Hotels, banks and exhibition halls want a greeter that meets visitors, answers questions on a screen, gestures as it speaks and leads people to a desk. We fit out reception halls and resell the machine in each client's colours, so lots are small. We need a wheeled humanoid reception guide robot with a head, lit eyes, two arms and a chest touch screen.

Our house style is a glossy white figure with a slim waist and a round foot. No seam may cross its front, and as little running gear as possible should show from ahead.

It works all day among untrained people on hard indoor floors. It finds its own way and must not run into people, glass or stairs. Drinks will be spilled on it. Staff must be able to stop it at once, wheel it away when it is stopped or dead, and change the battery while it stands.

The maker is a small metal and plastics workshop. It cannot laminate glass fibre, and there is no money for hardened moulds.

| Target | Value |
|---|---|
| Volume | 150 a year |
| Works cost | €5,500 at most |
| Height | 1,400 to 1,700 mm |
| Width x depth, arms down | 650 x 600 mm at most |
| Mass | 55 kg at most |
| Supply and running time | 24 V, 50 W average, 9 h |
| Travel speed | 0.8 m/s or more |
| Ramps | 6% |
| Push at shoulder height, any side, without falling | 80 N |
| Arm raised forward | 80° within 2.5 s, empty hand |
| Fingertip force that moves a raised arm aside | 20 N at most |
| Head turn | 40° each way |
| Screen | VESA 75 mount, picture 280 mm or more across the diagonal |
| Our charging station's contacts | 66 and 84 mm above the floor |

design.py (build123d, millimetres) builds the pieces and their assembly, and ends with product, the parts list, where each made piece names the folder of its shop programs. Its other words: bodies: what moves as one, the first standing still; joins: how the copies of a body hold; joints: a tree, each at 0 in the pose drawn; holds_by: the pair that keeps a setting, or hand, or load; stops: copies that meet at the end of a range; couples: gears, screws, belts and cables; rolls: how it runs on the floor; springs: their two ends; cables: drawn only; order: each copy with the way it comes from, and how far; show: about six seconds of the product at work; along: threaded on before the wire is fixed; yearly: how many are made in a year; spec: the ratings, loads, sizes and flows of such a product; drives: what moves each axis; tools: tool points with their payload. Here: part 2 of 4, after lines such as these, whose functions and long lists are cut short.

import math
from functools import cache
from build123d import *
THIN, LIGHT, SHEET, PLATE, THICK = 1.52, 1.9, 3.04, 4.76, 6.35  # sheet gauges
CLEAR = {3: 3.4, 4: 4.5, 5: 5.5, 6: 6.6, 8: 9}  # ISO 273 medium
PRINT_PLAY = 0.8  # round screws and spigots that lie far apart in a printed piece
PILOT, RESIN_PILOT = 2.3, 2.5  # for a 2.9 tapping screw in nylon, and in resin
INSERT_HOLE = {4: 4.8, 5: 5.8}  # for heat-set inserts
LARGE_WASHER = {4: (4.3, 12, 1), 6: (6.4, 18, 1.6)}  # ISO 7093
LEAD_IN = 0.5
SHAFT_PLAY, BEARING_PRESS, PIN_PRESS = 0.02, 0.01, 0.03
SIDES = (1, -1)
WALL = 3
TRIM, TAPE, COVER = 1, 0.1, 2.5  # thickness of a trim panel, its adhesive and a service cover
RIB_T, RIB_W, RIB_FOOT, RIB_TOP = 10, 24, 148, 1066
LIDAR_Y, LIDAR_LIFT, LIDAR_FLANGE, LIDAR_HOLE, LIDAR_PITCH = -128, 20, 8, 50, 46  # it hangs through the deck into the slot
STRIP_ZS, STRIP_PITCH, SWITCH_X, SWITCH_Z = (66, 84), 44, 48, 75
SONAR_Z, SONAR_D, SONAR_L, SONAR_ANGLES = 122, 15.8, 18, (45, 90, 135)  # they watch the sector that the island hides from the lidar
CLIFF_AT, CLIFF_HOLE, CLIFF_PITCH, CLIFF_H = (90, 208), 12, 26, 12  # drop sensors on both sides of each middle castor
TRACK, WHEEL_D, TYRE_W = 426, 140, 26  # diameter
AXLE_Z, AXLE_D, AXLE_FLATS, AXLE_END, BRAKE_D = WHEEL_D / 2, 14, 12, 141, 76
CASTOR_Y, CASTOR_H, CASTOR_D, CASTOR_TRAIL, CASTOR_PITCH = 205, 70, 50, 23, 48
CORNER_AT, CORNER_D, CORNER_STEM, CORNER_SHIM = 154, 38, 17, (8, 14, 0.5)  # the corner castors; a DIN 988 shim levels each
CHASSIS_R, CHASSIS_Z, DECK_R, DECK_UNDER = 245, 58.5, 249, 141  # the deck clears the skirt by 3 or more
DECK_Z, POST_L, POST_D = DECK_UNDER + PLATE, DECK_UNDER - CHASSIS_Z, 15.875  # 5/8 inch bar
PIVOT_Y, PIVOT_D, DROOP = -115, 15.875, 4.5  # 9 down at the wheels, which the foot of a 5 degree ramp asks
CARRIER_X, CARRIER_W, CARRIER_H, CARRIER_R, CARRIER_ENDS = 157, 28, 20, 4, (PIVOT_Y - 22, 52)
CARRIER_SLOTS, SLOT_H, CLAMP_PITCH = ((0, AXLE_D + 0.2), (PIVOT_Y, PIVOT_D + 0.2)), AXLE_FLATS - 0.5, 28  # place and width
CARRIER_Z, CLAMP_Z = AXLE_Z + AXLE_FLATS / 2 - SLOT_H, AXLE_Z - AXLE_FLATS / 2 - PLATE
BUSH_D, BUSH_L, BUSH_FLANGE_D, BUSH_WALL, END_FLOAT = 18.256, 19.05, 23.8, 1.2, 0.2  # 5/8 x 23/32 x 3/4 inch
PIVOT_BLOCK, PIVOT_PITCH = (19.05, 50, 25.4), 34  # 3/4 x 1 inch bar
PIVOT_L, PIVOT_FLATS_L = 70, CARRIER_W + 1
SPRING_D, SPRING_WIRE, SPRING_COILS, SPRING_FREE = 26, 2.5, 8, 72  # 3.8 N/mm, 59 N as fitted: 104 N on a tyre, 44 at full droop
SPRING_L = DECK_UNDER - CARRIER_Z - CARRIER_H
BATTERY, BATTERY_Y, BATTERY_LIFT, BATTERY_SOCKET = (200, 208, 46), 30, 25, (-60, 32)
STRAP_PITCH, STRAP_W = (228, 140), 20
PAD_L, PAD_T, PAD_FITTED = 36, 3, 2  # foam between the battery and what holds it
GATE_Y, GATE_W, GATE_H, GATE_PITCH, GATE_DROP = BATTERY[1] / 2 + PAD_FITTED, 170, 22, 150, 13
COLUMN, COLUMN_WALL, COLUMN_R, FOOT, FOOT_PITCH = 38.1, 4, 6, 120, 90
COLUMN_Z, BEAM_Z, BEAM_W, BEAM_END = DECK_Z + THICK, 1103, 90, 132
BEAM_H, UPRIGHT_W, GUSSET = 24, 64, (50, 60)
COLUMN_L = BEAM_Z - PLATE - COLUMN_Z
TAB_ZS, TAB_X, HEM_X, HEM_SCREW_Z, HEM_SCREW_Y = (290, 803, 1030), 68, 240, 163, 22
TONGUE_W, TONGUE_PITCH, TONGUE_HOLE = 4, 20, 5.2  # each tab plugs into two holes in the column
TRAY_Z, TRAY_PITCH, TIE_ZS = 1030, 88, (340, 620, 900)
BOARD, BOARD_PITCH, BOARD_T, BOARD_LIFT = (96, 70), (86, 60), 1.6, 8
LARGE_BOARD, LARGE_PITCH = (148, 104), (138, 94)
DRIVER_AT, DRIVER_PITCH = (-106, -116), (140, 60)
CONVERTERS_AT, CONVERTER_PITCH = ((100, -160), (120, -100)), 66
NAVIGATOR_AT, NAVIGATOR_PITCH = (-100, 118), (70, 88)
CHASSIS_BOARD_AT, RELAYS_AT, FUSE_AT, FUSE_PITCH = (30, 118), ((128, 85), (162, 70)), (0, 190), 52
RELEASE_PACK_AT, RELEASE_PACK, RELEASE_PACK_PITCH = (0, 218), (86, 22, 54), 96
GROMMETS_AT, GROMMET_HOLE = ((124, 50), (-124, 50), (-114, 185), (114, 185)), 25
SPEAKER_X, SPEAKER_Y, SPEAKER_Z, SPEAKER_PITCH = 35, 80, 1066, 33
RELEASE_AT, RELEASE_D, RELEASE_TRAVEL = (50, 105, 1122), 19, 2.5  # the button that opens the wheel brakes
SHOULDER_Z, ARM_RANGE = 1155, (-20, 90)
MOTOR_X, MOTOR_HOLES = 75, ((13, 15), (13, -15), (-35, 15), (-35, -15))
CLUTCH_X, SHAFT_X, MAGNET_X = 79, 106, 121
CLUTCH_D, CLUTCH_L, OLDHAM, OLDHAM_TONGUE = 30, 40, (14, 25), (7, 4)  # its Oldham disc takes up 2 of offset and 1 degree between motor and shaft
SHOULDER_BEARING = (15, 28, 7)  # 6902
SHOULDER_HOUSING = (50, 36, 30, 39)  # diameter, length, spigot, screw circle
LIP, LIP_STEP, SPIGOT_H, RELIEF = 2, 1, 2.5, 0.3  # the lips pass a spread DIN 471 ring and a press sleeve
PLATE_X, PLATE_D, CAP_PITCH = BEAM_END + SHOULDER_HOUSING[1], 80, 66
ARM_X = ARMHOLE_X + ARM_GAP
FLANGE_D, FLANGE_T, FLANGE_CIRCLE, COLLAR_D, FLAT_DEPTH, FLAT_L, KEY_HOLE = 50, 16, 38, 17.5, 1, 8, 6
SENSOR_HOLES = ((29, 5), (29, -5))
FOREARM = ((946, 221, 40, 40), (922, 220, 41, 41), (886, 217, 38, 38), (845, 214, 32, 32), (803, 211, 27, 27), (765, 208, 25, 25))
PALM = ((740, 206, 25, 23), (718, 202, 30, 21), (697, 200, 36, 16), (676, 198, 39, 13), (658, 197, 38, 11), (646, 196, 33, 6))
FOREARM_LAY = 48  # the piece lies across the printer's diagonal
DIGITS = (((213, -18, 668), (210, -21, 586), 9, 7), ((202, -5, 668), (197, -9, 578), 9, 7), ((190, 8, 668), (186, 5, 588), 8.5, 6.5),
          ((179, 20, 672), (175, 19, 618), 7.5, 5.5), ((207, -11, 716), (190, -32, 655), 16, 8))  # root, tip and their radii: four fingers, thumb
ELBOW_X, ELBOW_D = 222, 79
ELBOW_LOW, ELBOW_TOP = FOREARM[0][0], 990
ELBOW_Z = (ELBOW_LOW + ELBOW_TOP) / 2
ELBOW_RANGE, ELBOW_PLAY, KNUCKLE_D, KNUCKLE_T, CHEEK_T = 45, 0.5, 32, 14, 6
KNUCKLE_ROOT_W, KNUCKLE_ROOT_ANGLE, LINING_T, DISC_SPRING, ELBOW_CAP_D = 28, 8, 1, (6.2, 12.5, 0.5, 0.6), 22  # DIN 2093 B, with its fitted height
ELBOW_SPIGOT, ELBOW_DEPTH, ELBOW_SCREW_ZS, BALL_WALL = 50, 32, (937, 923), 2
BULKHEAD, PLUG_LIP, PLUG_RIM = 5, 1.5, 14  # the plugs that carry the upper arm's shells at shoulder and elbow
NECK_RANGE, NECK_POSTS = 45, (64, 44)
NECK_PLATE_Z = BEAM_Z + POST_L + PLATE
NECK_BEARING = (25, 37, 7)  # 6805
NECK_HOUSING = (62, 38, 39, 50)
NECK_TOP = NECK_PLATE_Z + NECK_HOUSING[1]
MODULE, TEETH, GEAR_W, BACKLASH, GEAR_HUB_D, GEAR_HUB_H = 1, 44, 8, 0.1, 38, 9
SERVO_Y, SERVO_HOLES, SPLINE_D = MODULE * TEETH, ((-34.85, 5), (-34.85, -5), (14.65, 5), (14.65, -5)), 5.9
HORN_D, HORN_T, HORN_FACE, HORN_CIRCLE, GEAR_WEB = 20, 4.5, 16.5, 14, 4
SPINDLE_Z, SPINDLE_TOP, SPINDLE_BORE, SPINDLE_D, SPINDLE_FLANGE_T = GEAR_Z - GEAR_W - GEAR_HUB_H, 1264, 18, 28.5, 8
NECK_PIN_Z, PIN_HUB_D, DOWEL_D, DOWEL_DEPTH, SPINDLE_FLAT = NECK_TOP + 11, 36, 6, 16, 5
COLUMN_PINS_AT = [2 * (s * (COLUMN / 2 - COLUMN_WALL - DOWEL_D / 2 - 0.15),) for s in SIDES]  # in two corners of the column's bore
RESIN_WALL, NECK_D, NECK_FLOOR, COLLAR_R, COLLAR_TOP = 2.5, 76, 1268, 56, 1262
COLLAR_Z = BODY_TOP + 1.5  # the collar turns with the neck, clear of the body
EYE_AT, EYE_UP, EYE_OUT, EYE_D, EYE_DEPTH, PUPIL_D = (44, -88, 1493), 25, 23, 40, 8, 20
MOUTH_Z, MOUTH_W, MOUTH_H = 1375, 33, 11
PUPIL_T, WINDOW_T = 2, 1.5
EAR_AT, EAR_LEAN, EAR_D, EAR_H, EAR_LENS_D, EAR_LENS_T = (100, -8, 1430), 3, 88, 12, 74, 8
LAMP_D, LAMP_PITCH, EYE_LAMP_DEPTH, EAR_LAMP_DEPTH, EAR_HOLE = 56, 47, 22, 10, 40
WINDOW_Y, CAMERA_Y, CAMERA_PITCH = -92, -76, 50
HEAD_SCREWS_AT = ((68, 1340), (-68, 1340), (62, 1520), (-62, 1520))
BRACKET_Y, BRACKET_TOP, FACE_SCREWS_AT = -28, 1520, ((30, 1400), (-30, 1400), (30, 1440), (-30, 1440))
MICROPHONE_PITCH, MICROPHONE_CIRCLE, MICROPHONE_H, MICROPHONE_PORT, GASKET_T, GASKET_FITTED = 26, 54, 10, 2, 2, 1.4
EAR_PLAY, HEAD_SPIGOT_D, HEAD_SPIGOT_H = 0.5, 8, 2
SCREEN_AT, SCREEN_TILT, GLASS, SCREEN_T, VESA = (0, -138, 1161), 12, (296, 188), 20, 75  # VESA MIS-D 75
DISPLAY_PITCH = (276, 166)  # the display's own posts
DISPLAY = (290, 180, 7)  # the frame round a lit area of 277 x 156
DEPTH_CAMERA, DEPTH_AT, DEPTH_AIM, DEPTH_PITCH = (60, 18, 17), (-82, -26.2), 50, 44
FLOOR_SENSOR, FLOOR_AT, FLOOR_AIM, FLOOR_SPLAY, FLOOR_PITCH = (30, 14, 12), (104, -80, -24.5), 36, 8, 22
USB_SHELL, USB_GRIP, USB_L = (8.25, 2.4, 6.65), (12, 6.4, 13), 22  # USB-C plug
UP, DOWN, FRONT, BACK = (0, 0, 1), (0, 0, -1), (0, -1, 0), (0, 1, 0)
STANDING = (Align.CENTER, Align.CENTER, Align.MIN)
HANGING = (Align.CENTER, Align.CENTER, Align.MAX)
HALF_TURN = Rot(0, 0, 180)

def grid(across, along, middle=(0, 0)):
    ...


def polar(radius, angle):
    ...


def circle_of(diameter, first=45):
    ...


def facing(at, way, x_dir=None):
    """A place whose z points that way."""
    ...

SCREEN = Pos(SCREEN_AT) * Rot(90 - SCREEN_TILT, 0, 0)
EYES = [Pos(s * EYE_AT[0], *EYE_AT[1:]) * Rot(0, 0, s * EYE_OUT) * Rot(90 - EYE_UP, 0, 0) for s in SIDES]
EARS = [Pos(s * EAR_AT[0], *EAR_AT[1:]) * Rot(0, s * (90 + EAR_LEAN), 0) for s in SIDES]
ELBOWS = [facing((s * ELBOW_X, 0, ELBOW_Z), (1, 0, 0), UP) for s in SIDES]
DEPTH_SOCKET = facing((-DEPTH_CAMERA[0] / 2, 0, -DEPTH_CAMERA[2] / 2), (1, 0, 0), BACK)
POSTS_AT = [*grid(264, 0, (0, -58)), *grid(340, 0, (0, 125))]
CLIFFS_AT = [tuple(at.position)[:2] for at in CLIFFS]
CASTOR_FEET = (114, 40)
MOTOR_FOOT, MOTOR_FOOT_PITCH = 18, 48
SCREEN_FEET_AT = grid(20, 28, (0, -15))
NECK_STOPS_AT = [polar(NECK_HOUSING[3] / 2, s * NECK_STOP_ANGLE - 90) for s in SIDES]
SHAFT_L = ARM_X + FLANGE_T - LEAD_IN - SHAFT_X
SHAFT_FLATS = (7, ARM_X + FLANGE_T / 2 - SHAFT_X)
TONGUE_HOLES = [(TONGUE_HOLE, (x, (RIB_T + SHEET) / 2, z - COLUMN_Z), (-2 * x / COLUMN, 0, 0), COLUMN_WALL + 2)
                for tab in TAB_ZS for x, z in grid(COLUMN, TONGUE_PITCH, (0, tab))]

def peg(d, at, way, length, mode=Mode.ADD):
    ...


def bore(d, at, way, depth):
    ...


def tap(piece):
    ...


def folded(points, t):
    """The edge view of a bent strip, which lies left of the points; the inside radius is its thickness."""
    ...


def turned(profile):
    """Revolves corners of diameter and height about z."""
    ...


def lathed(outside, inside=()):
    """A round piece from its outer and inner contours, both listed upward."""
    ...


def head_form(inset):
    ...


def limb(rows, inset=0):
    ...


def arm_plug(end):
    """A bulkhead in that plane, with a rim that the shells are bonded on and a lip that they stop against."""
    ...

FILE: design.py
def make_elbow_spigot():
    """Closes the upper arm with a cup for the ball, and reaches into the ball with the hinge's tongue."""
    middle, cup, across = (ELBOW_X, 0, ELBOW_Z), ELBOW_D / 2 + ELBOW_PLAY, Plane(ELBOWS[0])
    flank = [polar(KNUCKLE_D / 2, 70), polar(cup - 7, KNUCKLE_ROOT_ANGLE), polar(cup + 2, KNUCKLE_ROOT_ANGLE)]
    flare = [(KNUCKLE_T / 2, 0), (KNUCKLE_T / 2, KNUCKLE_D / 2 + 1), (KNUCKLE_ROOT_W / 2, cup - 10), (KNUCKLE_ROOT_W / 2, cup + 4)]
    with BuildPart() as tongue:
        with BuildSketch(across):
            Circle(KNUCKLE_D / 2)
            Polygon(*((u, -v) for u, v in flank), *reversed(flank), align=None)
        extrude(amount=KNUCKLE_ROOT_W, both=True)
        with BuildSketch(Plane(middle)):
            Polygon(*flare, *((-x, r) for x, r in reversed(flare)), align=None)
        revolve(axis=Axis(middle, across.z_dir), mode=Mode.INTERSECT)
    with BuildPart() as spigot:
        with Locations(ELBOWS[0] * HALF_TURN):
            Sphere(cup + 4)
        split(bisect_by=Plane.XY.offset(ELBOW_TOP + BULKHEAD))
        add(arm_plug(Plane((ELBOW_X, 0, ELBOW_TOP))))
        with Locations(ELBOWS[0] * HALF_TURN):
            Sphere(cup, mode=Mode.SUBTRACT)
        add(tongue.part)
        with Locations(across):
            Cylinder(LARGE_WASHER[6][0] / 2, KNUCKLE_T, mode=Mode.SUBTRACT)
    return spigot.part


def digit(root, tip, thick, thin):
    length = (Vector(tip) - Vector(root)).length
    with BuildPart() as finger:
        with BuildSketch(Plane.XZ):
            with BuildLine():
                side = Line((thick, 0), (thin, length))
                TangentArc(side @ 1, (0, length + thin), tangent=side % 1)
                Polyline((0, length + thin), (0, -thick), side @ 0)
            make_face()
        revolve(axis=Axis.Z)
    return facing(root, Vector(tip) - Vector(root)) * finger.part


@cache
def make_left_forearm():
    with BuildPart() as room:
        add(limb(FOREARM + PALM, RESIN_WALL))
        split(bisect_by=Plane.XY.offset(PALM[2][0]))  # the hand is solid below the middle of the palm
        bore(100, (ELBOW_X, 0, ELBOW_LOW), DOWN, BULKHEAD)
        bore(ELBOW_SPIGOT + 2 * WALL, (ELBOW_X, 0, ELBOW_LOW), DOWN, ELBOW_DEPTH)
        with Locations((ELBOW_X, ELBOW_SPIGOT * 0.7, ELBOW_LOW)):
            Box(14, 24, ELBOW_DEPTH, align=HANGING, mode=Mode.SUBTRACT)
    with BuildPart() as arm:
        add(limb(FOREARM + PALM))
        for finger in DIGITS:
            add(digit(*finger))
        add(room.part, mode=Mode.SUBTRACT)
        bore(ELBOW_SPIGOT, (ELBOW_X, 0, ELBOW_LOW), DOWN, ELBOW_DEPTH + 1)
        for z in ELBOW_SCREW_ZS:
            bore(CLEAR[4], (ELBOW_X, 0, z), BACK, 50)
            bore(8.5, (ELBOW_X, ELBOW_SPIGOT / 2 + 5, z), BACK, 20)
        add(arm.part.rotate(Axis.X, FOREARM_LAY), mode=Mode.REPLACE)
    return arm.part


def make_right_forearm():
    return mirror(make_left_forearm(), Plane.YZ)


CHEEK_X, CAP_SEAT = KNUCKLE_T / 2 + LINING_T + CHEEK_T, ELBOW_D / 2 - WALL


def make_elbow_band():
    """The ball, with the hinge's cheeks inside it and the spigot that the forearm is screwed to."""
    ball, neck, across = ELBOW_D / 2, ELBOW_LOW - ELBOW_Z, (1, 0, 0)
    with BuildPart() as cheeks:
        with BuildSketch(Plane.YZ.offset(CHEEK_X)):
            Circle(KNUCKLE_D / 2)
            Polygon((KNUCKLE_D / 2, 0), (-KNUCKLE_D / 2, 0), (-ELBOW_SPIGOT / 2, neck - 10), (ELBOW_SPIGOT / 2, neck - 10), align=None)
        extrude(amount=-CHEEK_T)
        chamfer(cheeks.faces().sort_by(Axis.X)[0].edges(), 2 * LEAD_IN)
        mirror(about=Plane.YZ)
        peg(18, (CHEEK_X, 0, 0), across, 5)
        with BuildSketch(Plane((CHEEK_X, 0, 0), x_dir=UP, z_dir=across)):
            RegularPolygon(10.3 / 2, 6, major_radius=False)  # holds the ISO 7040 M6 nut
        extrude(amount=5, mode=Mode.SUBTRACT)
    with BuildPart() as room:
        Sphere(ball - BALL_WALL, rotation=(0, 90, 0))
        Box(2 * (CAP_SEAT - BALL_WALL), ELBOW_D, ELBOW_D, mode=Mode.INTERSECT)
        split(bisect_by=Plane.XY.offset(neck + 4))
        with BuildSketch():
            Circle(ELBOW_SPIGOT / 2 - BALL_WALL - ELBOW_PLAY)
            with Locations((0, ELBOW_SPIGOT / 2)):
                RectangleRounded(10, 18, 2, mode=Mode.SUBTRACT)  # rib for the inserts
        extrude(amount=neck - ELBOW_DEPTH)
        with BuildSketch(Plane.YZ):
            Polygon((0, 0), polar(ELBOW_D, 90 - KNUCKLE_ROOT_ANGLE), polar(ELBOW_D, 90 + KNUCKLE_ROOT_ANGLE + ELBOW_RANGE), align=None)
        extrude(amount=KNUCKLE_ROOT_W / 2 + ELBOW_PLAY, both=True)
        add(cheeks.part, mode=Mode.SUBTRACT)
    with BuildPart() as band:
        Sphere(ball, rotation=(0, 90, 0))
        split(bisect_by=Plane.XY.offset(neck))
        peg(ELBOW_SPIGOT - 0.4, (0, 0, neck), DOWN, ELBOW_DEPTH)
        chamfer(band.faces().sort_by(Axis.Z)[0].edges(), 1)
        add(room.part, mode=Mode.SUBTRACT)
        for s in SIDES:
            bore(LARGE_WASHER[6][0], (0, 0, 0), (s, 0, 0), CHEEK_X)
            bore(ELBOW_CAP_D - 3, (s * (CAP_SEAT - WALL), 0, 0), (s, 0, 0), WALL)
            bore(ELBOW_CAP_D + 2 * TAPE, (s * CAP_SEAT, 0, 0), (s, 0, 0), WALL)
        for z in ELBOW_SCREW_ZS:
            bore(INSERT_HOLE[4], (0, 0, z - ELBOW_Z), BACK, ELBOW_SPIGOT / 2)
    return band.part


def make_elbow_cap():
    """Closes the ball over each end of the bolt; it is tacked in with silicone, and prised out to reset the friction."""
    with BuildPart() as cap:
        with Locations((0, 0, -CAP_SEAT)):
            Sphere(ELBOW_D / 2, rotation=(0, 90, 0))
        Cylinder(ELBOW_CAP_D / 2, 2 * WALL, align=STANDING, mode=Mode.INTERSECT)
    return cap.part


# Neck and head

def make_collar():
    inside, high = NECK_D / 2 + 2 * TAPE, COLLAR_TOP - COLLAR_Z
    with BuildPart() as collar:
        with BuildSketch(Plane.XZ):
            with BuildLine():
                rim = Polyline((inside, high), (inside, 0), (COLLAR_R, 0), (COLLAR_R, 1))
                RadiusArc(rim @ 0, rim @ 1, 50)
            make_face()
        revolve(axis=Axis.Z)
    return collar.part


def make_neck():
    floor, hem = NECK_FLOOR - SPINDLE_TOP, COLLAR_Z - SPINDLE_TOP
    with BuildPart() as neck:
        turned([(SPINDLE_BORE, 0), (FLANGE_D + 0.4, 0), (FLANGE_D + 0.4, -2), (FLANGE_D + 2, -3), (NECK_D - 5, -3), (NECK_D - 5, hem), (NECK_D, hem), (NECK_D, 36),
                (NECK_D - 5, 36), (NECK_D - 5, floor), (SPINDLE_BORE, floor)])
        with Locations(*circle_of(FLANGE_CIRCLE)):
            Hole(CLEAR[4] / 2)
    return neck.part


@cache
def head_shell():
    """Both halves of the head, with the bosses that stand inside them."""
    mouth_z = MOUTH_Z - MOUTH_H / 2
    with BuildPart() as bosses:
        with Locations(*EYES), Locations((0, 0, -EYE_LAMP_DEPTH)):
            Cylinder(EYE_D / 2 + 2, 30, align=STANDING)
            Box(LAMP_PITCH + 8, 8, 30, align=STANDING)
        with Locations(*EARS), Locations((0, 0, -5)):
            Cylinder(EAR_D, 20, align=STANDING)  # backs the whole of the ear's flat
        with Locations(*EARS):
            Cylinder(LAMP_D / 2, EAR_LAMP_DEPTH, align=HANGING)
        for x, z in HEAD_SCREWS_AT:
            peg(12, (x, -70, z), BACK, 140)
        for x, z in FACE_SCREWS_AT:
            peg(9, (x, BRACKET_Y, z), FRONT, 90)
        for x, z in grid(CAMERA_PITCH, 0, (0, mouth_z)):
            peg(7, (x, CAMERA_Y, z), FRONT, 30)
        with Locations((0, WINDOW_Y - 10, mouth_z)):
            Box(40, 20, 17)
        with Locations(*[(x, y, BRACKET_TOP + MICROPHONE_H + GASKET_FITTED) for x, y in circle_of(MICROPHONE_CIRCLE)]):  # ducts
            Cone(3.5, 5.5, 1.5, align=STANDING)  # rides up on the capsule's gasket
            with Locations((0, 0, 1.5)):
                Cylinder(5.5, 20, align=STANDING)
    with BuildPart() as cuts:
        with Locations(*EYES):
            Cylinder(EYE_D / 2 + 0.15, 2 * EYE_DEPTH)
            Cylinder(EYE_D / 2 - 2, EYE_LAMP_DEPTH + 1, align=HANGING)
            with Locations(*[(x, 0, -EYE_LAMP_DEPTH) for x, _ in grid(LAMP_PITCH, 0)]):
                Cylinder(RESIN_PILOT / 2, 10, align=STANDING)
        with Locations(*EARS):
            Cylinder(EAR_D, 20, align=STANDING)
            Cylinder(EAR_HOLE / 2, 2 * EAR_LAMP_DEPTH + 2)
            with Locations(*grid(LAMP_PITCH, 0)):
                Cylinder(RESIN_PILOT / 2, 2 * EAR_LAMP_DEPTH + 2)
        for x, z in HEAD_SCREWS_AT:
            peg(4 + 2 * TAPE, (x, HEAD_SPIGOT_H, z), FRONT, 8)
            peg(3 + PRINT_PLAY, (x, 0, z), BACK, 5)
            peg(7, (x, 5, z), BACK, 70)
        for x, z in FACE_SCREWS_AT:
            peg(4 + 2 * TAPE, (x, BRACKET_Y, z), FRONT, 8)
        for x, z in grid(CAMERA_PITCH, 0, (0, mouth_z)):
            peg(RESIN_PILOT, (x, CAMERA_Y, z), FRONT, 10)
        for x, y in circle_of(MICROPHONE_CIRCLE):
            peg(MICROPHONE_PORT, (x, y, BRACKET_TOP + MICROPHONE_H), UP, 25)
        peg(NECK_D + 0.6, (0, 0, NECK_FLOOR), UP, 35)
        with BuildSketch(Plane.XZ.offset(-WINDOW_Y - 1)):
            with BuildLine():
                smile = ThreePointArc((-MOUTH_W / 2, MOUTH_Z), (0, MOUTH_Z - MOUTH_H), (MOUTH_W / 2, MOUTH_Z))
                Line(smile @ 1, smile @ 0)
            make_face()
        extrude(amount=15)
        with Locations((0, WINDOW_Y + 3, mouth_z)):
            Box(38, 6, 15)
    with BuildPart() as head:
        add(head_form(0))
        with Locations(*EARS):
            Cylinder(EAR_D / 2, 12, align=HANGING)
        add(head_form(RESIN_WALL) - bosses.part, mode=Mode.SUBTRACT)
        add(cuts.part, mode=Mode.SUBTRACT)
    return head.part


def head_parting(play):
    """All in front of the head's seam, with the four spigots that locate the back."""
    with BuildPart() as front:
        with Locations((0, -100, NECK_FLOOR)):
            Box(300, 200, 300, align=STANDING)
        for x, z in HEAD_SCREWS_AT:
            peg(HEAD_SPIGOT_D + play, (x, 0, z), BACK, HEAD_SPIGOT_H)
    return front.part


def make_head_front():
    with BuildPart() as face:
        add(head_shell())
        add(head_parting(0), mode=Mode.INTERSECT)
    return face.part


def make_head_back():
    with BuildPart() as back:
        add(head_shell())
        add(head_parting(PRINT_PLAY), mode=Mode.SUBTRACT)
        with Locations(*EARS):  # it slides in freely between each ear pod and its lamp board
            with Locations((0, 0, -EAR_PLAY)):
                Cylinder(EAR_D, EAR_H, align=STANDING, mode=Mode.SUBTRACT)
            with Locations((0, 0, 4 * EAR_PLAY - EAR_LAMP_DEPTH)):
                Cylinder(LAMP_D / 2 + 1, EAR_H, align=HANGING, mode=Mode.SUBTRACT)
    return back.part


def make_ear_pod():
    seat = EAR_H - 2
    with BuildPart() as pod:
        turned([(36, -2), (EAR_HOLE - 0.4, -2), (EAR_HOLE - 0.4, 0), (EAR_D, 0), (EAR_D - 3, EAR_H - 1), (EAR_D - 5, EAR_H),
                (EAR_LENS_D + 0.4, EAR_H), (EAR_LENS_D + 0.4, seat), (EAR_LENS_D - 5, seat), (EAR_LENS_D - 5, 2), (36, 2)])
    return pod.part


def make_ear_lens():
    with BuildPart() as lens:
        Cylinder(EAR_LENS_D / 2, EAR_LENS_T, align=STANDING)
    return lens.part


EYE_CONTOURS = ([(EYE_D, 0), (EYE_D, EYE_DEPTH)], [(PUPIL_D, 0), (PUPIL_D, 1), (EYE_D - 4, EYE_DEPTH)])


def make_eye_ring():
    with BuildPart() as ring:
        lathed(*EYE_CONTOURS)
    return ring.part


def make_pupil():
    with BuildPart() as pupil:
        Cylinder(PUPIL_D / 2 + 2, PUPIL_T, align=STANDING)
    return pupil.part


def make_mouth_window():
    with BuildPart() as window:
        with BuildSketch():
            RectangleRounded(MOUTH_W + 4, MOUTH_H + 3, 1)
        extrude(amount=WINDOW_T)
    return window.part


# Chassis

def make_chassis_plate():
    swing, tail_y = math.radians(DROOP), CARRIER_ENDS[1] + 6
    stop_y = PIVOT_Y + (AXLE_Z - CHASSIS_Z) / math.tan(swing) - (AXLE_Z - CARRIER_Z) / math.sin(swing)  # the edge that a carrier lands on
    with BuildPart() as plate:
        with BuildSketch() as shape:
            Circle(CHASSIS_R)
            with PolarLocations(0, 2):
                for start, wide in ((TRACK / 2 - 20, WHEEL_D + 10), (CARRIER_X + CARRIER_W / 2 - 2, 2 * tail_y), (AXLE_END - 26, 28)):  # wheel, brake, motor cable
                    with Locations((start, 0)):
                        Rectangle(80, wide, align=(Align.MIN, Align.CENTER), mode=Mode.SUBTRACT)
                with Locations((0, CASTOR_Y + 12)):
                    Rectangle(93, 100, mode=Mode.SUBTRACT)
            with Locations(*grid(2 * CARRIER_X, 0, (0, stop_y))):
                Rectangle(CARRIER_W + 4, tail_y - stop_y, align=(Align.CENTER, Align.MIN), mode=Mode.SUBTRACT)
            with Locations(*grid(2 * CARRIER_X, 0, (0, PIVOT_Y))):
                Rectangle(CARRIER_W + 6, CLAMP_PITCH + 22, mode=Mode.SUBTRACT)
            fillet(shape.vertices(), 1.5)
        extrude(amount=PLATE)
        for d, places in ((CLEAR[6], POSTS_AT), (CLIFF_HOLE, CLIFFS_AT), (CLEAR[8], grid(2 * CORNER_AT, 2 * CORNER_AT))):
            with Locations(*places):
                Hole(d / 2)
        tap("Chassis plate")
    return plate.part


def make_castor_bracket():
    foot = CHASSIS_Z - PLATE - SHEET - CASTOR_H
    with BuildPart() as bracket:
        extrude(Plane.XZ * folded([(-67, foot), (-40, foot), (-40, 0), (40, 0), (40, foot), (67, foot)], SHEET), 33, both=True)
        for d, places in ((6, grid(CASTOR_PITCH, CASTOR_PITCH)), (5, grid(*CASTOR_FEET))):
            with Locations(*places):
                Hole(CLEAR[d] / 2)
    return bracket.part


def make_wheel_carrier():
    front, back = CARRIER_ENDS
    with BuildPart() as carrier:
        with BuildSketch(), Locations((0, (front + back) / 2)):
            RectangleRounded(CARRIER_W, back - front, CARRIER_R)
        extrude(amount=CARRIER_H)
        for y, wide in CARRIER_SLOTS:
            with Locations((0, y, 0)):
                Box(CARRIER_W, wide, SLOT_H, align=STANDING, mode=Mode.SUBTRACT)
        tap("Wheel carrier")
    return carrier.part


def make_cradle_shaft():
    with BuildPart() as shaft:
        lathed(PIVOT_OUTSIDE)
        with Locations(*grid(2 * AXLE_FLATS, 0)):
            Box(AXLE_FLATS, PIVOT_D, PIVOT_FLATS_L, mode=Mode.SUBTRACT)
    return shaft.part


def make_pivot_block():
    with BuildPart() as block:
        Box(*PIVOT_BLOCK, align=STANDING)
        with Locations(facing((PIVOT_BLOCK[0] / 2, 0, AXLE_Z - CHASSIS_Z), (1, 0, 0))):
            CounterSinkHole(BUSH_D / 2, BUSH_D / 2 + LEAD_IN, counter_sink_angle=90)  # H7
        with Locations(*grid(0, PIVOT_PITCH)):
            Hole(CLEAR[5] / 2)
    return block.part


def make_axle_clamp():
    with BuildPart() as clamp:
        with BuildSketch():
            RectangleRounded(CARRIER_W, CLAMP_PITCH + 16, 3)
        extrude(amount=PLATE)
        with Locations(*grid(0, CLAMP_PITCH)):
            Hole(CLEAR[5] / 2)
    return clamp.part


def eased(d, low, high):
    """A diameter with a lead-in at each end."""
    return [(d - 2 * LEAD_IN, low), (d, low + LEAD_IN), (d, high - LEAD_IN), (d - 2 * LEAD_IN, high)]


def mouthed(d, low, high):
    """A bore with a lead-in at each end."""
    return [(d + 2 * LEAD_IN, low), (d, low + LEAD_IN), (d, high - LEAD_IN), (d + 2 * LEAD_IN, high)]


POST_OUTSIDE = eased(POST_D, 0, POST_L)
PIVOT_OUTSIDE = eased(PIVOT_D, -PIVOT_L / 2, PIVOT_L / 2)


def make_wheel_spring():
    with BuildPart() as spring:
        Cylinder(SPRING_D / 2, SPRING_L, align=STANDING)
        Hole(SPRING_D / 2 - SPRING_WIRE)
    return spring.part


def make_post():
    with BuildPart() as post:
        lathed(POST_OUTSIDE)
        tap("Post")
    return post.part

def make_battery_tray():
    """Its front flange stands up as the battery's stop; the gate is screwed to the one that hangs at its back."""
    edge = [(-GATE_Y - LIGHT, GATE_H), (-GATE_Y - LIGHT, -LIGHT), (GATE_Y - LIGHT, -LIGHT), (GATE_Y - LIGHT, -GATE_DROP - 7)]
    with BuildPart() as tray:
        extrude(Plane.YZ * folded(edge, LIGHT), GATE_W / 2, both=True)
        with BuildSketch(), Locations(*grid(0, STRAP_PITCH[1])):
            RectangleRounded(STRAP_PITCH[0] + 16, STRAP_W + 4, 3)
        extrude(amount=-LIGHT)
        with Locations(*grid(*STRAP_PITCH)):
            Hole(CLEAR[4] / 2)
        tap("Battery tray")
    return tray.part


def make_battery_gate():
    with BuildPart() as gate:
        with BuildSketch(), Locations((0, GATE_H)):
            RectangleRounded(GATE_W, GATE_H + GATE_DROP + 7, 4, align=(Align.CENTER, Align.MAX))
        extrude(amount=LIGHT)
        with Locations(*grid(GATE_PITCH, 0, (0, -GATE_DROP))):
            Hole(CLEAR[4] / 2)
    return gate.part


def make_battery_strap():
    end, side, top = STRAP_PITCH[0] / 2 + 8, BATTERY[0] / 2 + PAD_FITTED, BATTERY[2] + PAD_FITTED
    with BuildPart() as strap:
        extrude(Plane.XZ * folded([(-end, 0), (-side, 0), (-side, top), (side, top), (side, 0), (end, 0)], THIN), STRAP_W / 2, both=True)
        with Locations(*grid(STRAP_PITCH[0], 0)):
            Hole(CLEAR[4] / 2)
    return strap.part


def make_battery_pad():
    with BuildPart() as pad:
        Box(STRAP_W, PAD_L, PAD_T, align=STANDING)  # drawn at its free thickness
    return pad.part


def make_charging_strip():
    with BuildPart() as strip:
        with BuildSketch():
            SlotOverall(STRIP_PITCH + 16, 9)
        extrude(amount=THIN)
        with Locations(*grid(STRIP_PITCH, 0)):
            Hole(3 / 2)
    return strip.part


def make_deck():
    with BuildPart() as deck:
        with BuildSketch():
            Circle(DECK_R)
            with Locations(*grid(TRACK, 0)):
                RectangleRounded(TYRE_W + 8, 90, 5, mode=Mode.SUBTRACT)
        extrude(amount=PLATE)
        for d, places in ((CLEAR[6], POSTS_AT), (GROMMET_HOLE, GROMMETS_AT), (LIDAR_HOLE, [(0, LIDAR_Y)])):
            with Locations(*places):
                Hole(d / 2)
        tap("Deck")
    return deck.part


def make_hem_bracket():
    hole = HEM_SCREW_Z - DECK_Z
    with BuildPart() as bracket:
        extrude(Plane.YZ * folded([(RIB_T / 2, hole + 8), (RIB_T / 2, 0), (HEM_SCREW_Y + 8, 0)], LIGHT), 7, both=True)
        bore(CLEAR[4], (0, HEM_SCREW_Y, 0), UP, LIGHT)
        bore(CLEAR[5], (0, RIB_T / 2, hole), BACK, LIGHT)
    return bracket.part


# Column and chest frame

def make_column():
    with BuildPart() as column:
        with BuildSketch():
            RectangleRounded(COLUMN, COLUMN, COLUMN_R)
            RectangleRounded(COLUMN - 2 * COLUMN_WALL, COLUMN - 2 * COLUMN_WALL, COLUMN_R - COLUMN_WALL, mode=Mode.SUBTRACT)
        extrude(amount=COLUMN_L)
        for hole in TONGUE_HOLES:
            bore(*hole)
        tap("Column")
    return column.part


def make_column_foot():
    with BuildPart() as foot:
        with BuildSketch():
            RectangleRounded(FOOT, FOOT, 10)
        extrude(amount=THICK)
        Hole(7)
        with Locations(*COLUMN_PINS_AT):
            Hole((DOWEL_D - PIN_PRESS) / 2)
        with Locations(*grid(FOOT_PITCH, FOOT_PITCH)):
            Hole(CLEAR[5] / 2)
    return foot.part


def make_column_tab():
    reach = TAB_X - COLUMN / 2
    with BuildPart() as tab:
        with BuildSketch() as shape:
            Rectangle(reach + 10, 30, align=(Align.MIN, Align.CENTER))
            fillet(shape.vertices().group_by(Axis.X)[-1], 5)
            with Locations(*grid(0, TONGUE_PITCH)):
                RectangleRounded(2 * COLUMN_WALL, TONGUE_W, 1)
        extrude(amount=SHEET)
        with Locations((reach, 0)):
            Hole(CLEAR[5] / 2)
    return tab.part


def make_shoulder_gusset():
    long, high = GUSSET
    with BuildPart() as gusset:
        with BuildSketch() as shape:
            Polygon((0, 0), (long, 0), (long, 6), (6, high), (0, high), align=None)
            fillet(shape.vertices(), 1)
        extrude(amount=SHEET)
    return gusset.part


def make_shoulder_beam():
    axis, side = SHOULDER_Z - BEAM_Z, BEAM_W / 2 - PLATE
    with BuildPart() as beam:
        extrude(Plane.YZ * folded([(-side, -BEAM_H), (-side, -PLATE), (side, -PLATE), (side, -BEAM_H)], PLATE), BEAM_END - 18, both=True)
        extrude(Plane.XZ * folded([(-BEAM_END, axis + 36), (-BEAM_END, -PLATE), (BEAM_END, -PLATE), (BEAM_END, axis + 36)], PLATE), UPRIGHT_W / 2, both=True)
        bore(SHOULDER_HOUSING[2] + 0.4, (-BEAM_END, 0, axis), (1, 0, 0), 2 * BEAM_END)
        with Locations(*grid(2 * MOTOR_X - 33, 0)):
            Hole(35 / 2)  # the motors hang through
        with Locations(*grid(*NECK_POSTS)):
            Hole(CLEAR[6] / 2)
        with Locations(*COLUMN_PINS_AT):
            Hole((DOWEL_D - PIN_PRESS) / 2)
        tap("Shoulder beam")
    return beam.part


def make_board_tray():
    with BuildPart() as tray:
        with BuildSketch():
            RectangleRounded(BOARD[0] + 6, TRAY_PITCH + 14, 5)
        extrude(amount=SHEET)
        with Locations(*grid(0, TRAY_PITCH)):
            Hole(CLEAR[4] / 2)
        tap("Board tray")
    return tray.part


def make_screen_bracket():
    middle, top = ((SCREEN * Pos(0, y, -SCREEN_T)).position for y in (0, VESA / 2 + 9))
    knee = middle.Y - (middle.Z - BEAM_Z) * math.tan(math.radians(SCREEN_TILT))
    with BuildPart() as bracket:
        extrude(Plane.YZ * folded([(top.Y, top.Z), (knee, BEAM_Z), (8, BEAM_Z)], PLATE), VESA / 2 + 9, both=True)
        with BuildSketch(Plane.XY.offset(BEAM_Z)):
            with Locations(*grid(100, 0)):
                RectangleRounded(60, 72, 8)  # clears the neck's posts
        extrude(amount=PLATE, mode=Mode.SUBTRACT)
        bore(GROMMET_HOLE, middle, -Plane(SCREEN).z_dir, PLATE)
        for x, y in SCREEN_FEET_AT:
            bore(CLEAR[5], (x, y, BEAM_Z), UP, PLATE)
        tap("Screen bracket")
    return bracket.part


# Shoulder and neck drives

def make_motor_bracket():
    axis = SHOULDER_Z - BEAM_Z
    with BuildPart() as bracket:
        extrude(Plane.XZ * folded([(0, axis + 21), (0, 0), (MOTOR_FOOT + 9, 0)], SHEET), UPRIGHT_W / 2 - 1.5, both=True)
        bore(14, (0, 0, axis), (1, 0, 0), SHEET)
        for z, y in MOTOR_HOLES:
            bore(CLEAR[4], (0, y, axis + z), (1, 0, 0), SHEET)
        for x, y in grid(0, MOTOR_FOOT_PITCH, (MOTOR_FOOT, 0)):
            bore(CLEAR[5], (x, y, 0), UP, SHEET)
    return bracket.part


def housing_contours(housing, bearing):
    (d, length, spigot, _), seat = housing, bearing[1]
    outside = [*eased(spigot, -SPIGOT_H, 0)[:2], (spigot, 0), *eased(d, 0, length)]
    return outside, [(seat - 2 * LIP_STEP, -SPIGOT_H), (seat - 2 * LIP_STEP, LIP), (seat, LIP), *mouthed(seat, 0, length)[2:]]  # H7 seat


def spacer_contours(housing, bearing):
    length = housing[1] - LIP - 2 * bearing[2]
    return eased(bearing[1] - 0.2, 0, length), [(bearing[1] - 2 * LIP, 0), (bearing[1] - 2 * LIP, length)]


def sleeve_contours(housing, bearing, end_d):
    """Between the inner rings, so that the shaft's press force passes no ball; its belly centres it in the spacer until the shaft comes."""
    (spacer_bore, _), (_, length) = spacer_contours(housing, bearing)[1]
    half = [(end_d, 0), (end_d, 1), (spacer_bore - 0.6, 4)]
    return [*half, *((d, length - z) for d, z in reversed(half))], [(bearing[0] + 0.2, 0), (bearing[0] + 0.2, length)]


SHOULDER_SLEEVE, NECK_SLEEVE = sleeve_contours(SHOULDER_HOUSING, SHOULDER_BEARING, COLLAR_D), sleeve_contours(NECK_HOUSING, NECK_BEARING, SPINDLE_D)


def make_shoulder_sleeve():
    with BuildPart() as sleeve:
        lathed(*SHOULDER_SLEEVE)
    return sleeve.part


def make_neck_sleeve():
    with BuildPart() as sleeve:
        lathed(*NECK_SLEEVE)
    return sleeve.part


def make_shoulder_housing():
    with BuildPart() as housing:
        lathed(*housing_contours(SHOULDER_HOUSING, SHOULDER_BEARING))
        with Locations(*circle_of(SHOULDER_HOUSING[3])):
            Hole(CLEAR[4] / 2)
    return housing.part


def make_shoulder_spacer():
    with BuildPart() as spacer:
        lathed(*spacer_contours(SHOULDER_HOUSING, SHOULDER_BEARING))
    return spacer.part


SHAFT_D, SPINDLE_SEAT = SHOULDER_BEARING[0], NECK_BEARING[0]
SHAFT_GROOVE = (14.3, 1.1, BEAM_END + LIP - SHAFT_X)  # DIN 471: diameter, width, bearing side
SPINDLE_GROOVE = (23.9, 1.3, NECK_PLATE_Z + LIP - SPINDLE_Z)
SPINDLE_L = SPINDLE_TOP - SPINDLE_Z
SHAFT_RELIEF = (SHAFT_D - RELIEF, SHOULDER_SLEEVE[0][-1][1] - 2, PLATE_X - SHOULDER_BEARING[2] - 1 - SHAFT_X)  # between the two seats
SPINDLE_RELIEF = (SPINDLE_SEAT - RELIEF, NECK_SLEEVE[0][-1][1] - 2, NECK_TOP - NECK_BEARING[2] - 1 - SPINDLE_Z)


def shaft_end(d, groove):
    """A shaft's end, eased to slide into a hub, as far as the bearing seat beyond the circlip."""
    return [*eased(d - SHAFT_PLAY, 0, 1)[:2], (d - SHAFT_PLAY, groove[2] - groove[1]), (d + BEARING_PRESS, groove[2])]


SHAFT_OUTSIDE = [*shaft_end(SHAFT_D, SHAFT_GROOVE), (SHAFT_D + BEARING_PRESS, PLATE_X - SHAFT_X), (COLLAR_D, PLATE_X - SHAFT_X), (COLLAR_D, ARM_X - SHAFT_X),
                 (SHAFT_D - SHAFT_PLAY, ARM_X - SHAFT_X), *eased(SHAFT_D - SHAFT_PLAY, 0, SHAFT_L)[2:]]
SPINDLE_CONTOURS = ([*shaft_end(SPINDLE_SEAT, SPINDLE_GROOVE), (SPINDLE_SEAT + BEARING_PRESS, NECK_TOP - SPINDLE_Z), (SPINDLE_D, NECK_TOP - SPINDLE_Z),
                     (SPINDLE_D, NECK_TOP - SPINDLE_Z + 4), (PIN_HUB_D, NECK_TOP - SPINDLE_Z + 4),
                     (PIN_HUB_D, SPINDLE_L - SPINDLE_FLANGE_T), *eased(FLANGE_D, SPINDLE_L - SPINDLE_FLANGE_T, SPINDLE_L)], mouthed(SPINDLE_BORE, 0, SPINDLE_L))
FLANGE_CONTOURS = (eased(FLANGE_D, 0, FLANGE_T), mouthed(SHAFT_D, 0, FLANGE_T))
GEAR_D = MODULE * (TEETH + 2)
NECK_GEAR_CONTOURS = ([*eased(GEAR_HUB_D, 0, 1)[:2], (GEAR_HUB_D, GEAR_HUB_H), (GEAR_D, GEAR_HUB_H), (GEAR_D, GEAR_HUB_H + GEAR_W)],
                      mouthed(SPINDLE_SEAT, 0, GEAR_HUB_H + GEAR_W))
SERVO_GEAR_CONTOURS = ([(GEAR_D, 0), (GEAR_D, GEAR_W)], [(7, 0), (7, GEAR_WEB), (HORN_D + 0.1, GEAR_WEB), (HORN_D + 0.1, GEAR_W)])
HALF_PITCH = 180 / TEETH
HORN_HOLES = circle_of(HORN_CIRCLE, 45 - HALF_PITCH)


def turned_groove(d, width, top):
    with BuildSketch(Plane.XY.offset(top)) as ring:
        Circle(d / 2 + 2)
        Circle(d / 2, mode=Mode.SUBTRACT)
    extrude(ring.sketch, -width, mode=Mode.SUBTRACT)


def set_screw_flat(d, z):
    with Locations((d / 2, 0, z)):
        Box(2 * FLAT_DEPTH, d, FLAT_L, mode=Mode.SUBTRACT)


def make_shoulder_shaft():
    with BuildPart() as shaft:
        lathed(SHAFT_OUTSIDE)
        turned_groove(*SHAFT_GROOVE)
        turned_groove(*SHAFT_RELIEF)
        for z in SHAFT_FLATS:
            set_screw_flat(SHAFT_D, z)
    return shaft.part


def make_shoulder_plate():
    """Keeps the bearings in and carries the armhole cap."""
    with BuildPart() as plate:
        Cylinder(PLATE_D / 2, SHEET, align=STANDING)
        Hole(SHOULDER_BEARING[1] / 2 - LIP)
        with Locations(*circle_of(SHOULDER_HOUSING[3])):
            Hole(CLEAR[4] / 2)
        tap("Shoulder plate")
    return plate.part


def make_arm_flange():
    with BuildPart() as flange:
        lathed(*FLANGE_CONTOURS)
        with Locations(*circle_of(FLANGE_CIRCLE)):
            Hole(CLEAR[5] / 2)
        tap("Arm flange")
    return flange.part


def make_neck_plate():
    with BuildPart() as plate:
        with BuildSketch():
            with Locations((0, 14)):
                RectangleRounded(88, 96, 8)
            Circle(NECK_HOUSING[2] / 2 + 0.2, mode=Mode.SUBTRACT)
            with Locations((-10.1, SERVO_Y)):
                RectangleRounded(41.2, 20.8, 1, mode=Mode.SUBTRACT)  # standard servo window
        extrude(amount=PLATE)
        with Locations(*grid(*NECK_POSTS)):
            Hole(CLEAR[6] / 2)
        tap("Neck plate")
    return plate.part


def make_neck_housing():
    with BuildPart() as housing:
        lathed(*housing_contours(NECK_HOUSING, NECK_BEARING))
        with Locations(*circle_of(NECK_HOUSING[3], 0)):
            Hole(CLEAR[4] / 2)
        for x, y in NECK_STOPS_AT:
            bore(DOWEL_D - PIN_PRESS, (x, y, NECK_HOUSING[1]), DOWN, DOWEL_DEPTH)
    return housing.part


def make_neck_spacer():
    with BuildPart() as spacer:
        lathed(*spacer_contours(NECK_HOUSING, NECK_BEARING))
    return spacer.part


def make_neck_cap():
    with BuildPart() as cap:
        Cylinder(NECK_HOUSING[0] / 2 + 1, SHEET, align=STANDING)
        Hole(NECK_BEARING[1] / 2 - LIP)
        for d, places in ((4, circle_of(NECK_HOUSING[3], 0)), (DOWEL_D, NECK_STOPS_AT)):
            with Locations(*places):
                Hole(CLEAR[d] / 2)
    return cap.part


def make_neck_spindle():
    with BuildPart() as spindle:
        lathed(*SPINDLE_CONTOURS)
        turned_groove(*SPINDLE_GROOVE)
        turned_groove(*SPINDLE_RELIEF)
        set_screw_flat(SPINDLE_SEAT, SPINDLE_FLAT)
        bore(DOWEL_D - PIN_PRESS, (0, 0, NECK_PIN_Z - SPINDLE_Z), FRONT, PIN_HUB_D)
        tap("Neck spindle")
    return spindle.part


def gear_teeth():
    """Involute teeth at 20 degrees, one of them on +x."""
    pitch = MODULE * TEETH / 2
    base, root, tip = pitch * math.cos(math.radians(20)), pitch - 1.25 * MODULE, pitch + 1.2 * MODULE

    def involute(r):
        return math.tan(math.acos(base / r)) - math.acos(base / r)

    radii = [root + (tip - root) * k / 2 for k in range(3)]
    flank = [(r, math.degrees((math.pi * MODULE / 2 - BACKLASH) / (2 * pitch) + involute(pitch) - involute(r))) for r in radii]
    with BuildSketch() as teeth:
        with BuildLine():
            for k in range(TEETH):
                rising, falling = ([polar(r, 360 * k / TEETH + s * half) for r, half in flank] for s in (-1, 1))
                ThreePointArc(*rising)
                Line(rising[-1], falling[-1])
                ThreePointArc(*falling)
                Line(falling[0], polar(root, 360 * (k + 1) / TEETH - flank[0][1]))
        make_face()
    return teeth.sketch


def gear(contours):
    with BuildPart() as wheel:
        lathed(*contours)
        extrude(gear_teeth(), GEAR_HUB_H + GEAR_W, dir=UP, mode=Mode.INTERSECT)
    return wheel.part


def make_neck_gear():
    with BuildPart() as wheel:
        add(gear(NECK_GEAR_CONTOURS))
        tap("Neck gear")
    return wheel.part


def make_servo_gear():
    with BuildPart() as wheel:
        add(gear(SERVO_GEAR_CONTOURS))
        with Locations(*HORN_HOLES):  # 25T disc horn
            Hole(CLEAR[3] / 2)
    return wheel.part


def make_head_bracket():
    top = BRACKET_TOP - NECK_FLOOR
    with BuildPart() as bracket:
        extrude(Plane.YZ * folded([(22, top), (BRACKET_Y, top), (BRACKET_Y, 0), (22, 0)], PLATE), 38, both=True)
        with BuildSketch(Plane.XZ):
            Rectangle(16, top, align=(Align.CENTER, Align.MIN))
            Rectangle(40, 150, align=(Align.CENTER, Align.MIN))
            with Locations((0, (FACE_SCREWS_AT[0][1] + FACE_SCREWS_AT[-1][1]) / 2 - NECK_FLOOR)):
                RectangleRounded(74, 56, 5)
        extrude(amount=40, both=True, mode=Mode.INTERSECT)
        bore(SPINDLE_BORE, (0, 0, 0), UP, PLATE)
        for x, y in circle_of(FLANGE_CIRCLE):
            bore(CLEAR[4], (x, y, 0), UP, PLATE)
        for x, z in FACE_SCREWS_AT:
            bore(CLEAR[3], (x, BRACKET_Y, z - NECK_FLOOR), BACK, PLATE)
        tap("Head bracket")
    return bracket.part


# Bought units

def make_hub_stator():
    end, shoulder = AXLE_END - TRACK / 2, CARRIER_X + CARRIER_W / 2 - TRACK / 2
    with BuildPart() as stator:
        Cylinder(48, 20)
        peg(AXLE_D, (0, 0, end), UP, 13 - end)
        peg(BRAKE_D, (0, 0, shoulder + 1), UP, 25.5)  # the brake's coil housing
        with Locations(*[(s * AXLE_FLATS, 0, shoulder) for s in SIDES]):
            Box(AXLE_FLATS, AXLE_D, 40, align=HANGING, mode=Mode.SUBTRACT)
        bore(7, (0, 0, end), UP, 6)  # the cable leaves through the axle
    return stator.part


def make_hub_rotor():
    with BuildPart() as rotor:
        Cylinder(55, 30)
        chamfer(rotor.edges().filter_by(GeomType.CIRCLE), 1.5)
        Cylinder(48.5, 20.2, mode=Mode.SUBTRACT)
        bore(AXLE_D + 0.06, (0, 0, 13.2), DOWN, 30)
    return rotor.part


def make_tyre():
    with BuildPart() as tyre:
        Cylinder(WHEEL_D / 2, TYRE_W)
        fillet(tyre.edges().filter_by(GeomType.CIRCLE), 2)
        Hole(55)
    return tyre.part


KING_PIN = ((37, -5.8), (8, -5.8), (8, -12.2), (11.6, -12.2), (7, -14), (0, -14))  # with the upper race


def make_castor_plate():
    with BuildPart() as plate:
        with BuildSketch():
            RectangleRounded(60, 60, 5)
        extrude(amount=-2)
        with Locations(*grid(CASTOR_PITCH, CASTOR_PITCH)):
            Hole(6.2 / 2)
        turned([(0, -2), (29, -2), *KING_PIN])
    return plate.part


CASTOR_AXLE = Location((-CASTOR_TRAIL, 0, CASTOR_D / 2 - CASTOR_H), (90, 0, 0))


def make_castor_fork():
    axle = CASTOR_D / 2 - CASTOR_H
    with BuildPart() as fork:
        extrude(Plane.YZ * folded([(-12.5, -60), (-12.5, -12), (12.5, -12), (12.5, -60)], 2), 40, both=True)
        with BuildSketch(Plane.XZ) as side:
            Polygon((20, -10), (-20, -10), (-CASTOR_TRAIL - 10, axle - 8), (4 - CASTOR_TRAIL, axle - 8), (20, -18), align=None)
            fillet(side.vertices().group_by(Axis.Y)[0], 6)
        extrude(amount=20, both=True, mode=Mode.INTERSECT)
        turned([(0, -10), (40, -10), (37, -6), (0, -6)])  # lower race
        bore(8.2, (0, 0, 0), DOWN, 15)
        with Locations(CASTOR_AXLE):
            Cylinder(3, 29)
            with Locations((0, 0, 15.2), (0, 0, -15.2)):
                Cylinder(5, 1.4)
    return fork.part


def make_castor_wheel():
    with BuildPart() as wheel:
        with Locations(CASTOR_AXLE):
            Cylinder(CASTOR_D / 2, 23)
            fillet(wheel.edges().filter_by(GeomType.CIRCLE), 1.5)
            Cylinder(7, 24.6)
            Hole(3.1)
    return wheel.part


CORNER_SCALE = CORNER_D / CASTOR_D


def make_corner_stem():
    with BuildPart() as stem:
        turned([(0, 0), (29, 0), *((CORNER_SCALE * d, CORNER_SCALE * z) for d, z in KING_PIN)])
        lathed([(8, 0), *eased(8, 0, CORNER_STEM)[2:]])
    return stem.part


def make_corner_fork():
    return scale(make_castor_fork(), CORNER_SCALE, about=(0, 0, 0))


def make_corner_wheel():
    return scale(make_castor_wheel(), CORNER_SCALE, about=(0, 0, 0))


def make_battery():
    with BuildPart() as battery:
        Box(*BATTERY, align=STANDING)
        fillet(battery.edges(), 4)
        with Locations((BATTERY_SOCKET[0], BATTERY[1] / 2 + 3, BATTERY_SOCKET[1])):
            Box(22, 6, 10)  # keyed 60 A socket
    return battery.part


def make_lidar_base():
    with BuildPart() as base:
        with BuildSketch():
            RectangleRounded(56, 56, 5)
        extrude(amount=LIDAR_FLANGE)
        Cylinder(LIDAR_HOLE / 2 - 5, 12, align=STANDING)
        peg(LIDAR_HOLE - 4, (0, 0, 12), UP, 23)
        with Locations(*grid(LIDAR_PITCH, LIDAR_PITCH)):
            Hole(CLEAR[3] / 2)
    return base.part


def make_lidar_window():
    with BuildPart() as window:
        peg(LIDAR_HOLE - 6, (0, 0, 35), UP, 15)
        fillet(window.edges().sort_by(Axis.Z)[-1], 2)
    return window.part


def make_cliff_sensor():
    with BuildPart() as sensor:
        with BuildSketch():
            SlotOverall(CLIFF_PITCH + 8, 10)
        extrude(amount=2)
        Box(16, 14, CLIFF_H - 4, align=STANDING)
        Box(8, 5, CLIFF_H, align=STANDING)  # keyed socket
        peg(CLIFF_HOLE - 1, (0, 0, 0), DOWN, PLATE)  # lens
        with Locations(*grid(CLIFF_PITCH, 0)):
            Hole(1.6)
    return sensor.part


def make_sonar():
    with BuildPart() as sonar:
        lathed([(SONAR_D - 1, 4 - SONAR_L), (SONAR_D, 5 - SONAR_L), (SONAR_D, 0), (19, 0), (18, 1.5)])
        Box(5, 8, SONAR_L, align=HANGING)  # keyed socket
    return sonar.part


def make_depth_camera():
    _, high, deep = DEPTH_CAMERA
    with BuildPart() as camera:
        Box(*DEPTH_CAMERA, align=HANGING)
        fillet(camera.edges().filter_by(Axis.Y), 3)
        with BuildSketch(DEPTH_SOCKET):
            SlotOverall(*USB_SHELL[:2])
        extrude(amount=USB_SHELL[2], mode=Mode.SUBTRACT)
        for x in (-20, 0, 20):
            bore(8, (x, -high / 2, -deep / 2), BACK, 1)  # two lenses and the projector
        tap("Depth camera")
    return camera.part


def make_camera_plug():
    with BuildPart() as plug:
        Box(*USB_GRIP, align=HANGING)
        fillet(plug.edges().filter_by(Axis.Z), 2)
        Cone(2.4, 3, USB_L, align=HANGING)  # strain relief
        with BuildSketch():
            SlotOverall(*(side + PIN_PRESS for side in USB_SHELL[:2]))  # the grip of its latch springs
        extrude(amount=USB_SHELL[2])
    return plug.part


def make_floor_sensor():
    _, high, deep = FLOOR_SENSOR
    with BuildPart() as sensor:
        Box(*FLOOR_SENSOR, align=HANGING)
        fillet(sensor.edges().filter_by(Axis.Y), 2)
        with Locations((0, high / 2, -deep / 2)):
            Box(10, 4, 5)  # keyed socket
        for x, z in grid(10, 0, (0, -deep / 2)):
            bore(8, (x, -high / 2, z), BACK, 1)  # emitter and receiver
        tap("Floor sensor")
    return sensor.part


def cased_unit(case, flange, holes, sockets):
    """A box on a 2 mm mounting flange, with keyed sockets on its top."""
    with BuildPart() as unit:
        with BuildSketch():
            RectangleRounded(*flange, 3)
            with Locations(*holes):
                Circle(CLEAR[4] / 2, mode=Mode.SUBTRACT)
        extrude(amount=2)
        with BuildSketch():
            RectangleRounded(*case[:2], 2)
        extrude(amount=case[2])
        with Locations(*[(x, y, case[2]) for x, y in sockets]):
            Box(12, 9, 4, align=STANDING)
    return unit.part


def make_wheel_driver():
    return cased_unit((128, 96, 28), (150, 96), grid(*DRIVER_PITCH), [(x, 38) for x in (-52, -24, 0, 24, 52)])


def make_navigation_computer():
    return cased_unit((100, 76, 32), (100, 98), grid(*NAVIGATOR_PITCH), [(-40, -28), (-10, -28), (20, -28), (40, -28), (40, 25)])


def make_converter():
    return cased_unit((54, 50, 22), (76, 50), grid(CONVERTER_PITCH, 0), [(-18, 16), (0, 16), (18, 16)])


def make_fuse_holder():
    return cased_unit((40, 20, 20), (62, 20), grid(FUSE_PITCH, 0), [(-13, 0), (13, 0)])


def make_release_pack():
    return cased_unit(RELEASE_PACK, (RELEASE_PACK_PITCH + 10, RELEASE_PACK[1]), grid(RELEASE_PACK_PITCH, 0), [(30, 0)])


def make_relay():
    with BuildPart() as relay:
        with Locations((0, 22, 0)):
            Box(28, 28, 26, align=STANDING)
            with Locations(*[(x, y, 26) for x, y in circle_of(17, 0)]):
                Box(6.3, 0.8, 8, align=STANDING)  # ISO 7588 blades
        Box(16, 18, 2, align=STANDING)
        Hole(CLEAR[4] / 2)
    return relay.part


def make_interface_computer():
    with BuildPart() as board:
        with BuildSketch():
            RectangleRounded(*BOARD, 3)
            with Locations(*grid(*BOARD_PITCH)):
                Circle(1.6, mode=Mode.SUBTRACT)
        extrude(amount=BOARD_T)
        with GridLocations(5, 0, 6, 1):
            Box(2, 28, 10, align=STANDING)  # heat sink
        with Locations((0, 29), (0, -29)):
            Box(66, 10, 8, align=STANDING)  # rows of sockets
    return board.part


def control_board(size, pitch):
    with BuildPart() as board:
        with BuildSketch():
            Rectangle(*size)
            with Locations(*grid(*pitch)):
                Circle(1.6, mode=Mode.SUBTRACT)
        extrude(amount=BOARD_T)
    return board.part


def make_chassis_board():
    return control_board(LARGE_BOARD, LARGE_PITCH)


def make_motion_board():
    return control_board(BOARD, BOARD_PITCH)


def make_lamp_board():
    with BuildPart() as board:
        Cylinder(LAMP_D / 2, BOARD_T, align=STANDING)
        with Locations(*grid(LAMP_PITCH, 0)):
            Hole(1.6)
    return board.part


def make_microphone_array():
    with BuildPart() as board:
        peg(66, (0, 0, 2), UP, BOARD_T)
        with Locations(*[(x, y, 2) for x, y in circle_of(MICROPHONE_CIRCLE)]):
            Cylinder(3, MICROPHONE_H - 2, align=STANDING)
        with Locations((20, 0, 2)):
            Box(9, 8, 4, align=HANGING)
        with Locations(*grid(0, MICROPHONE_PITCH)):
            Cylinder(3, 2, align=STANDING)
            Hole(1.6)
    return board.part


def make_camera():
    with BuildPart() as camera:
        Box(CAMERA_PITCH + 10, 16, BOARD_T, align=HANGING)
        Box(24, 10, 14, align=STANDING)
        for x in (-7, 0, 7):
            bore(5, (x, 0, 14), DOWN, 0.5)  # colour lens, depth lens and emitter
        Box(10, 6, 6, align=HANGING)
        with Locations(*grid(CAMERA_PITCH, 0)):
            Hole(1.6)
    return camera.part


def make_touch_screen():
    with BuildPart() as screen:
        with BuildSketch():
            RectangleRounded(*GLASS, 2.5)
        extrude(amount=-2)
        Box(*DISPLAY, align=HANGING)
        Box(50, 30, 11, align=HANGING)  # its driver board
        Box(14, 6, 16, align=HANGING)  # keyed socket
        with Locations(*grid(*DISPLAY_PITCH)):
            Cylinder(3.5, SCREEN_T - WALL, align=HANGING)
        tap("Touch screen")
    return screen.part


def make_speaker():
    with BuildPart() as speaker:
        with BuildSketch():
            RectangleRounded(40, 40, 4)
        extrude(amount=-1.5)
        turned([(0, -1), (36, -1), (26, -10), (30, -10), (30, -19.5), (0, -19.5)])
        Cone(8, 16, 6, align=HANGING, mode=Mode.SUBTRACT)
        with Locations((0, -17, -13)):
            Box(8, 6, 5)  # keyed socket
        with Locations(*grid(SPEAKER_PITCH, SPEAKER_PITCH)):
            Hole(1.6)
    return speaker.part


def make_stop_button():
    with BuildPart() as body:
        turned([(0, -21), (17, -21), (19, -19), (18, -19), (18, -17), (22, -17), (22, 0), (29.5, 0), (29.5, 11), (16.2, 11), (16.2, 8), (19, 8), (19, 0), (0, 0)])
    return body.part


def make_stop_head():
    with BuildPart() as head:
        turned([(0, 5), (18.8, 5), (18.8, 8), (16, 8), (16, 20), (40, 20), (40, 34), (0, 34)])
        fillet(head.edges().sort_by(Axis.Z)[-1], 8)
    return head.part


def make_stop_contacts():
    with BuildPart() as block:
        with Locations((0, 0, -17)):
            Box(22, 38, 30, align=HANGING)
        add(make_stop_button(), mode=Mode.SUBTRACT)
    return block.part


def make_release_switch():
    with BuildPart() as switch:
        turned([(0, -30), (RELEASE_D - 2, -30), (RELEASE_D - 2, -16), (RELEASE_D, -16), (RELEASE_D, 0), (22, 0), (21, 2), (14.6, 2), (14.6, -4), (0, -4)])
        with Locations(*[(x, y, -30) for x, y in grid(9, 6)]):
            Box(0.5, 2.8, 7, align=HANGING)
    return switch.part


def make_release_button():
    with BuildPart() as button:
        lathed(eased(14.5, RELEASE_TRAVEL - 4, 5))
    return button.part


def make_main_switch():
    with BuildPart() as switch:
        turned([(0, -14), (20, -14), (20, -7), (21, -2), (20, -2), (20, 0), (23, 0), (22, 2), (0, 2)])
        with Locations(*[(s * 3.5, 0, -14) for s in SIDES]):
            Box(0.8, 4.8, 8, align=HANGING)
        with Locations(Location((0, 0, 1.5), (0, 10, 0))):
            Cylinder(8, 5)
    return switch.part


def make_charging_socket():
    with BuildPart() as socket:
        turned([(0, -16), (12, -16), (12, 0), (14, 0), (14, 2), (5.8, 2), (5.8, -8), (2.5, -8), (2.5, 0), (0, 0)])
    return socket.part


def make_dock_receiver():
    with BuildPart() as receiver:
        turned([(0, -12), (6, -12), (6, 0), (8, 0), (7, 1), (0, 1)])
    return receiver.part


def make_arm_gearmotor():
    with BuildPart() as motor:
        with BuildSketch():
            with Locations((-11, 0)):
                RectangleRounded(58, 40, 3)
        extrude(amount=-33)
        Cylinder(6.5, 1, align=STANDING)
        peg(31.5, (-40, 0, -16.5), (-1, 0, 0), 52)
        with Locations(*[(-96, s * 10, -16.5) for s in SIDES]):
            Box(8, 0.5, 2.8)
        Hole(4.05)
        tap("Arm gearmotor")
    return motor.part


def make_gearmotor_shaft():
    with BuildPart() as shaft:
        lathed(eased(8, -33, 15))
        with Locations((7, 0, 15)):
            Box(8, 8, 12, align=HANGING, mode=Mode.SUBTRACT)
    return shaft.part


def clutch_half(piece, low, high, face, bore_d):
    """A hub with a tongue across that face."""
    wide, deep = OLDHAM_TONGUE
    with BuildPart() as hub:
        lathed(eased(CLUTCH_D, low, high), mouthed(bore_d, low, high))
        with Locations((0, 0, face)):
            Box(CLUTCH_D - 3, wide, 2 * deep)
        Hole(bore_d / 2)
        tap(piece)
    return hub.part


def make_clutch_hub():
    return clutch_half("Clutch hub", 0, OLDHAM[0], OLDHAM[0], 8.02)


def make_clutch_drum():
    return clutch_half("Clutch drum", OLDHAM[1], CLUTCH_L, OLDHAM[1], SHAFT_D)


def make_clutch_disc():
    wide, deep = OLDHAM_TONGUE
    with BuildPart() as disc:
        lathed(eased(CLUTCH_D, *OLDHAM))
        for z, turn in zip(OLDHAM, (0, 90)):
            with Locations((0, 0, z)):
                Box(CLUTCH_D + 2, wide + SHAFT_PLAY, 2 * deep + 0.4, rotation=(0, 0, turn), mode=Mode.SUBTRACT)
    return disc.part


def make_angle_sensor():
    with BuildPart() as sensor:
        with Locations((23, 0, 0)):
            Box(22, 17, 3, align=HANGING)
        with Locations((17, 0, 0)):
            Box(10, 12, 7, align=HANGING)
        with Locations(*SENSOR_HOLES):
            Hole(1.6)
    return sensor.part
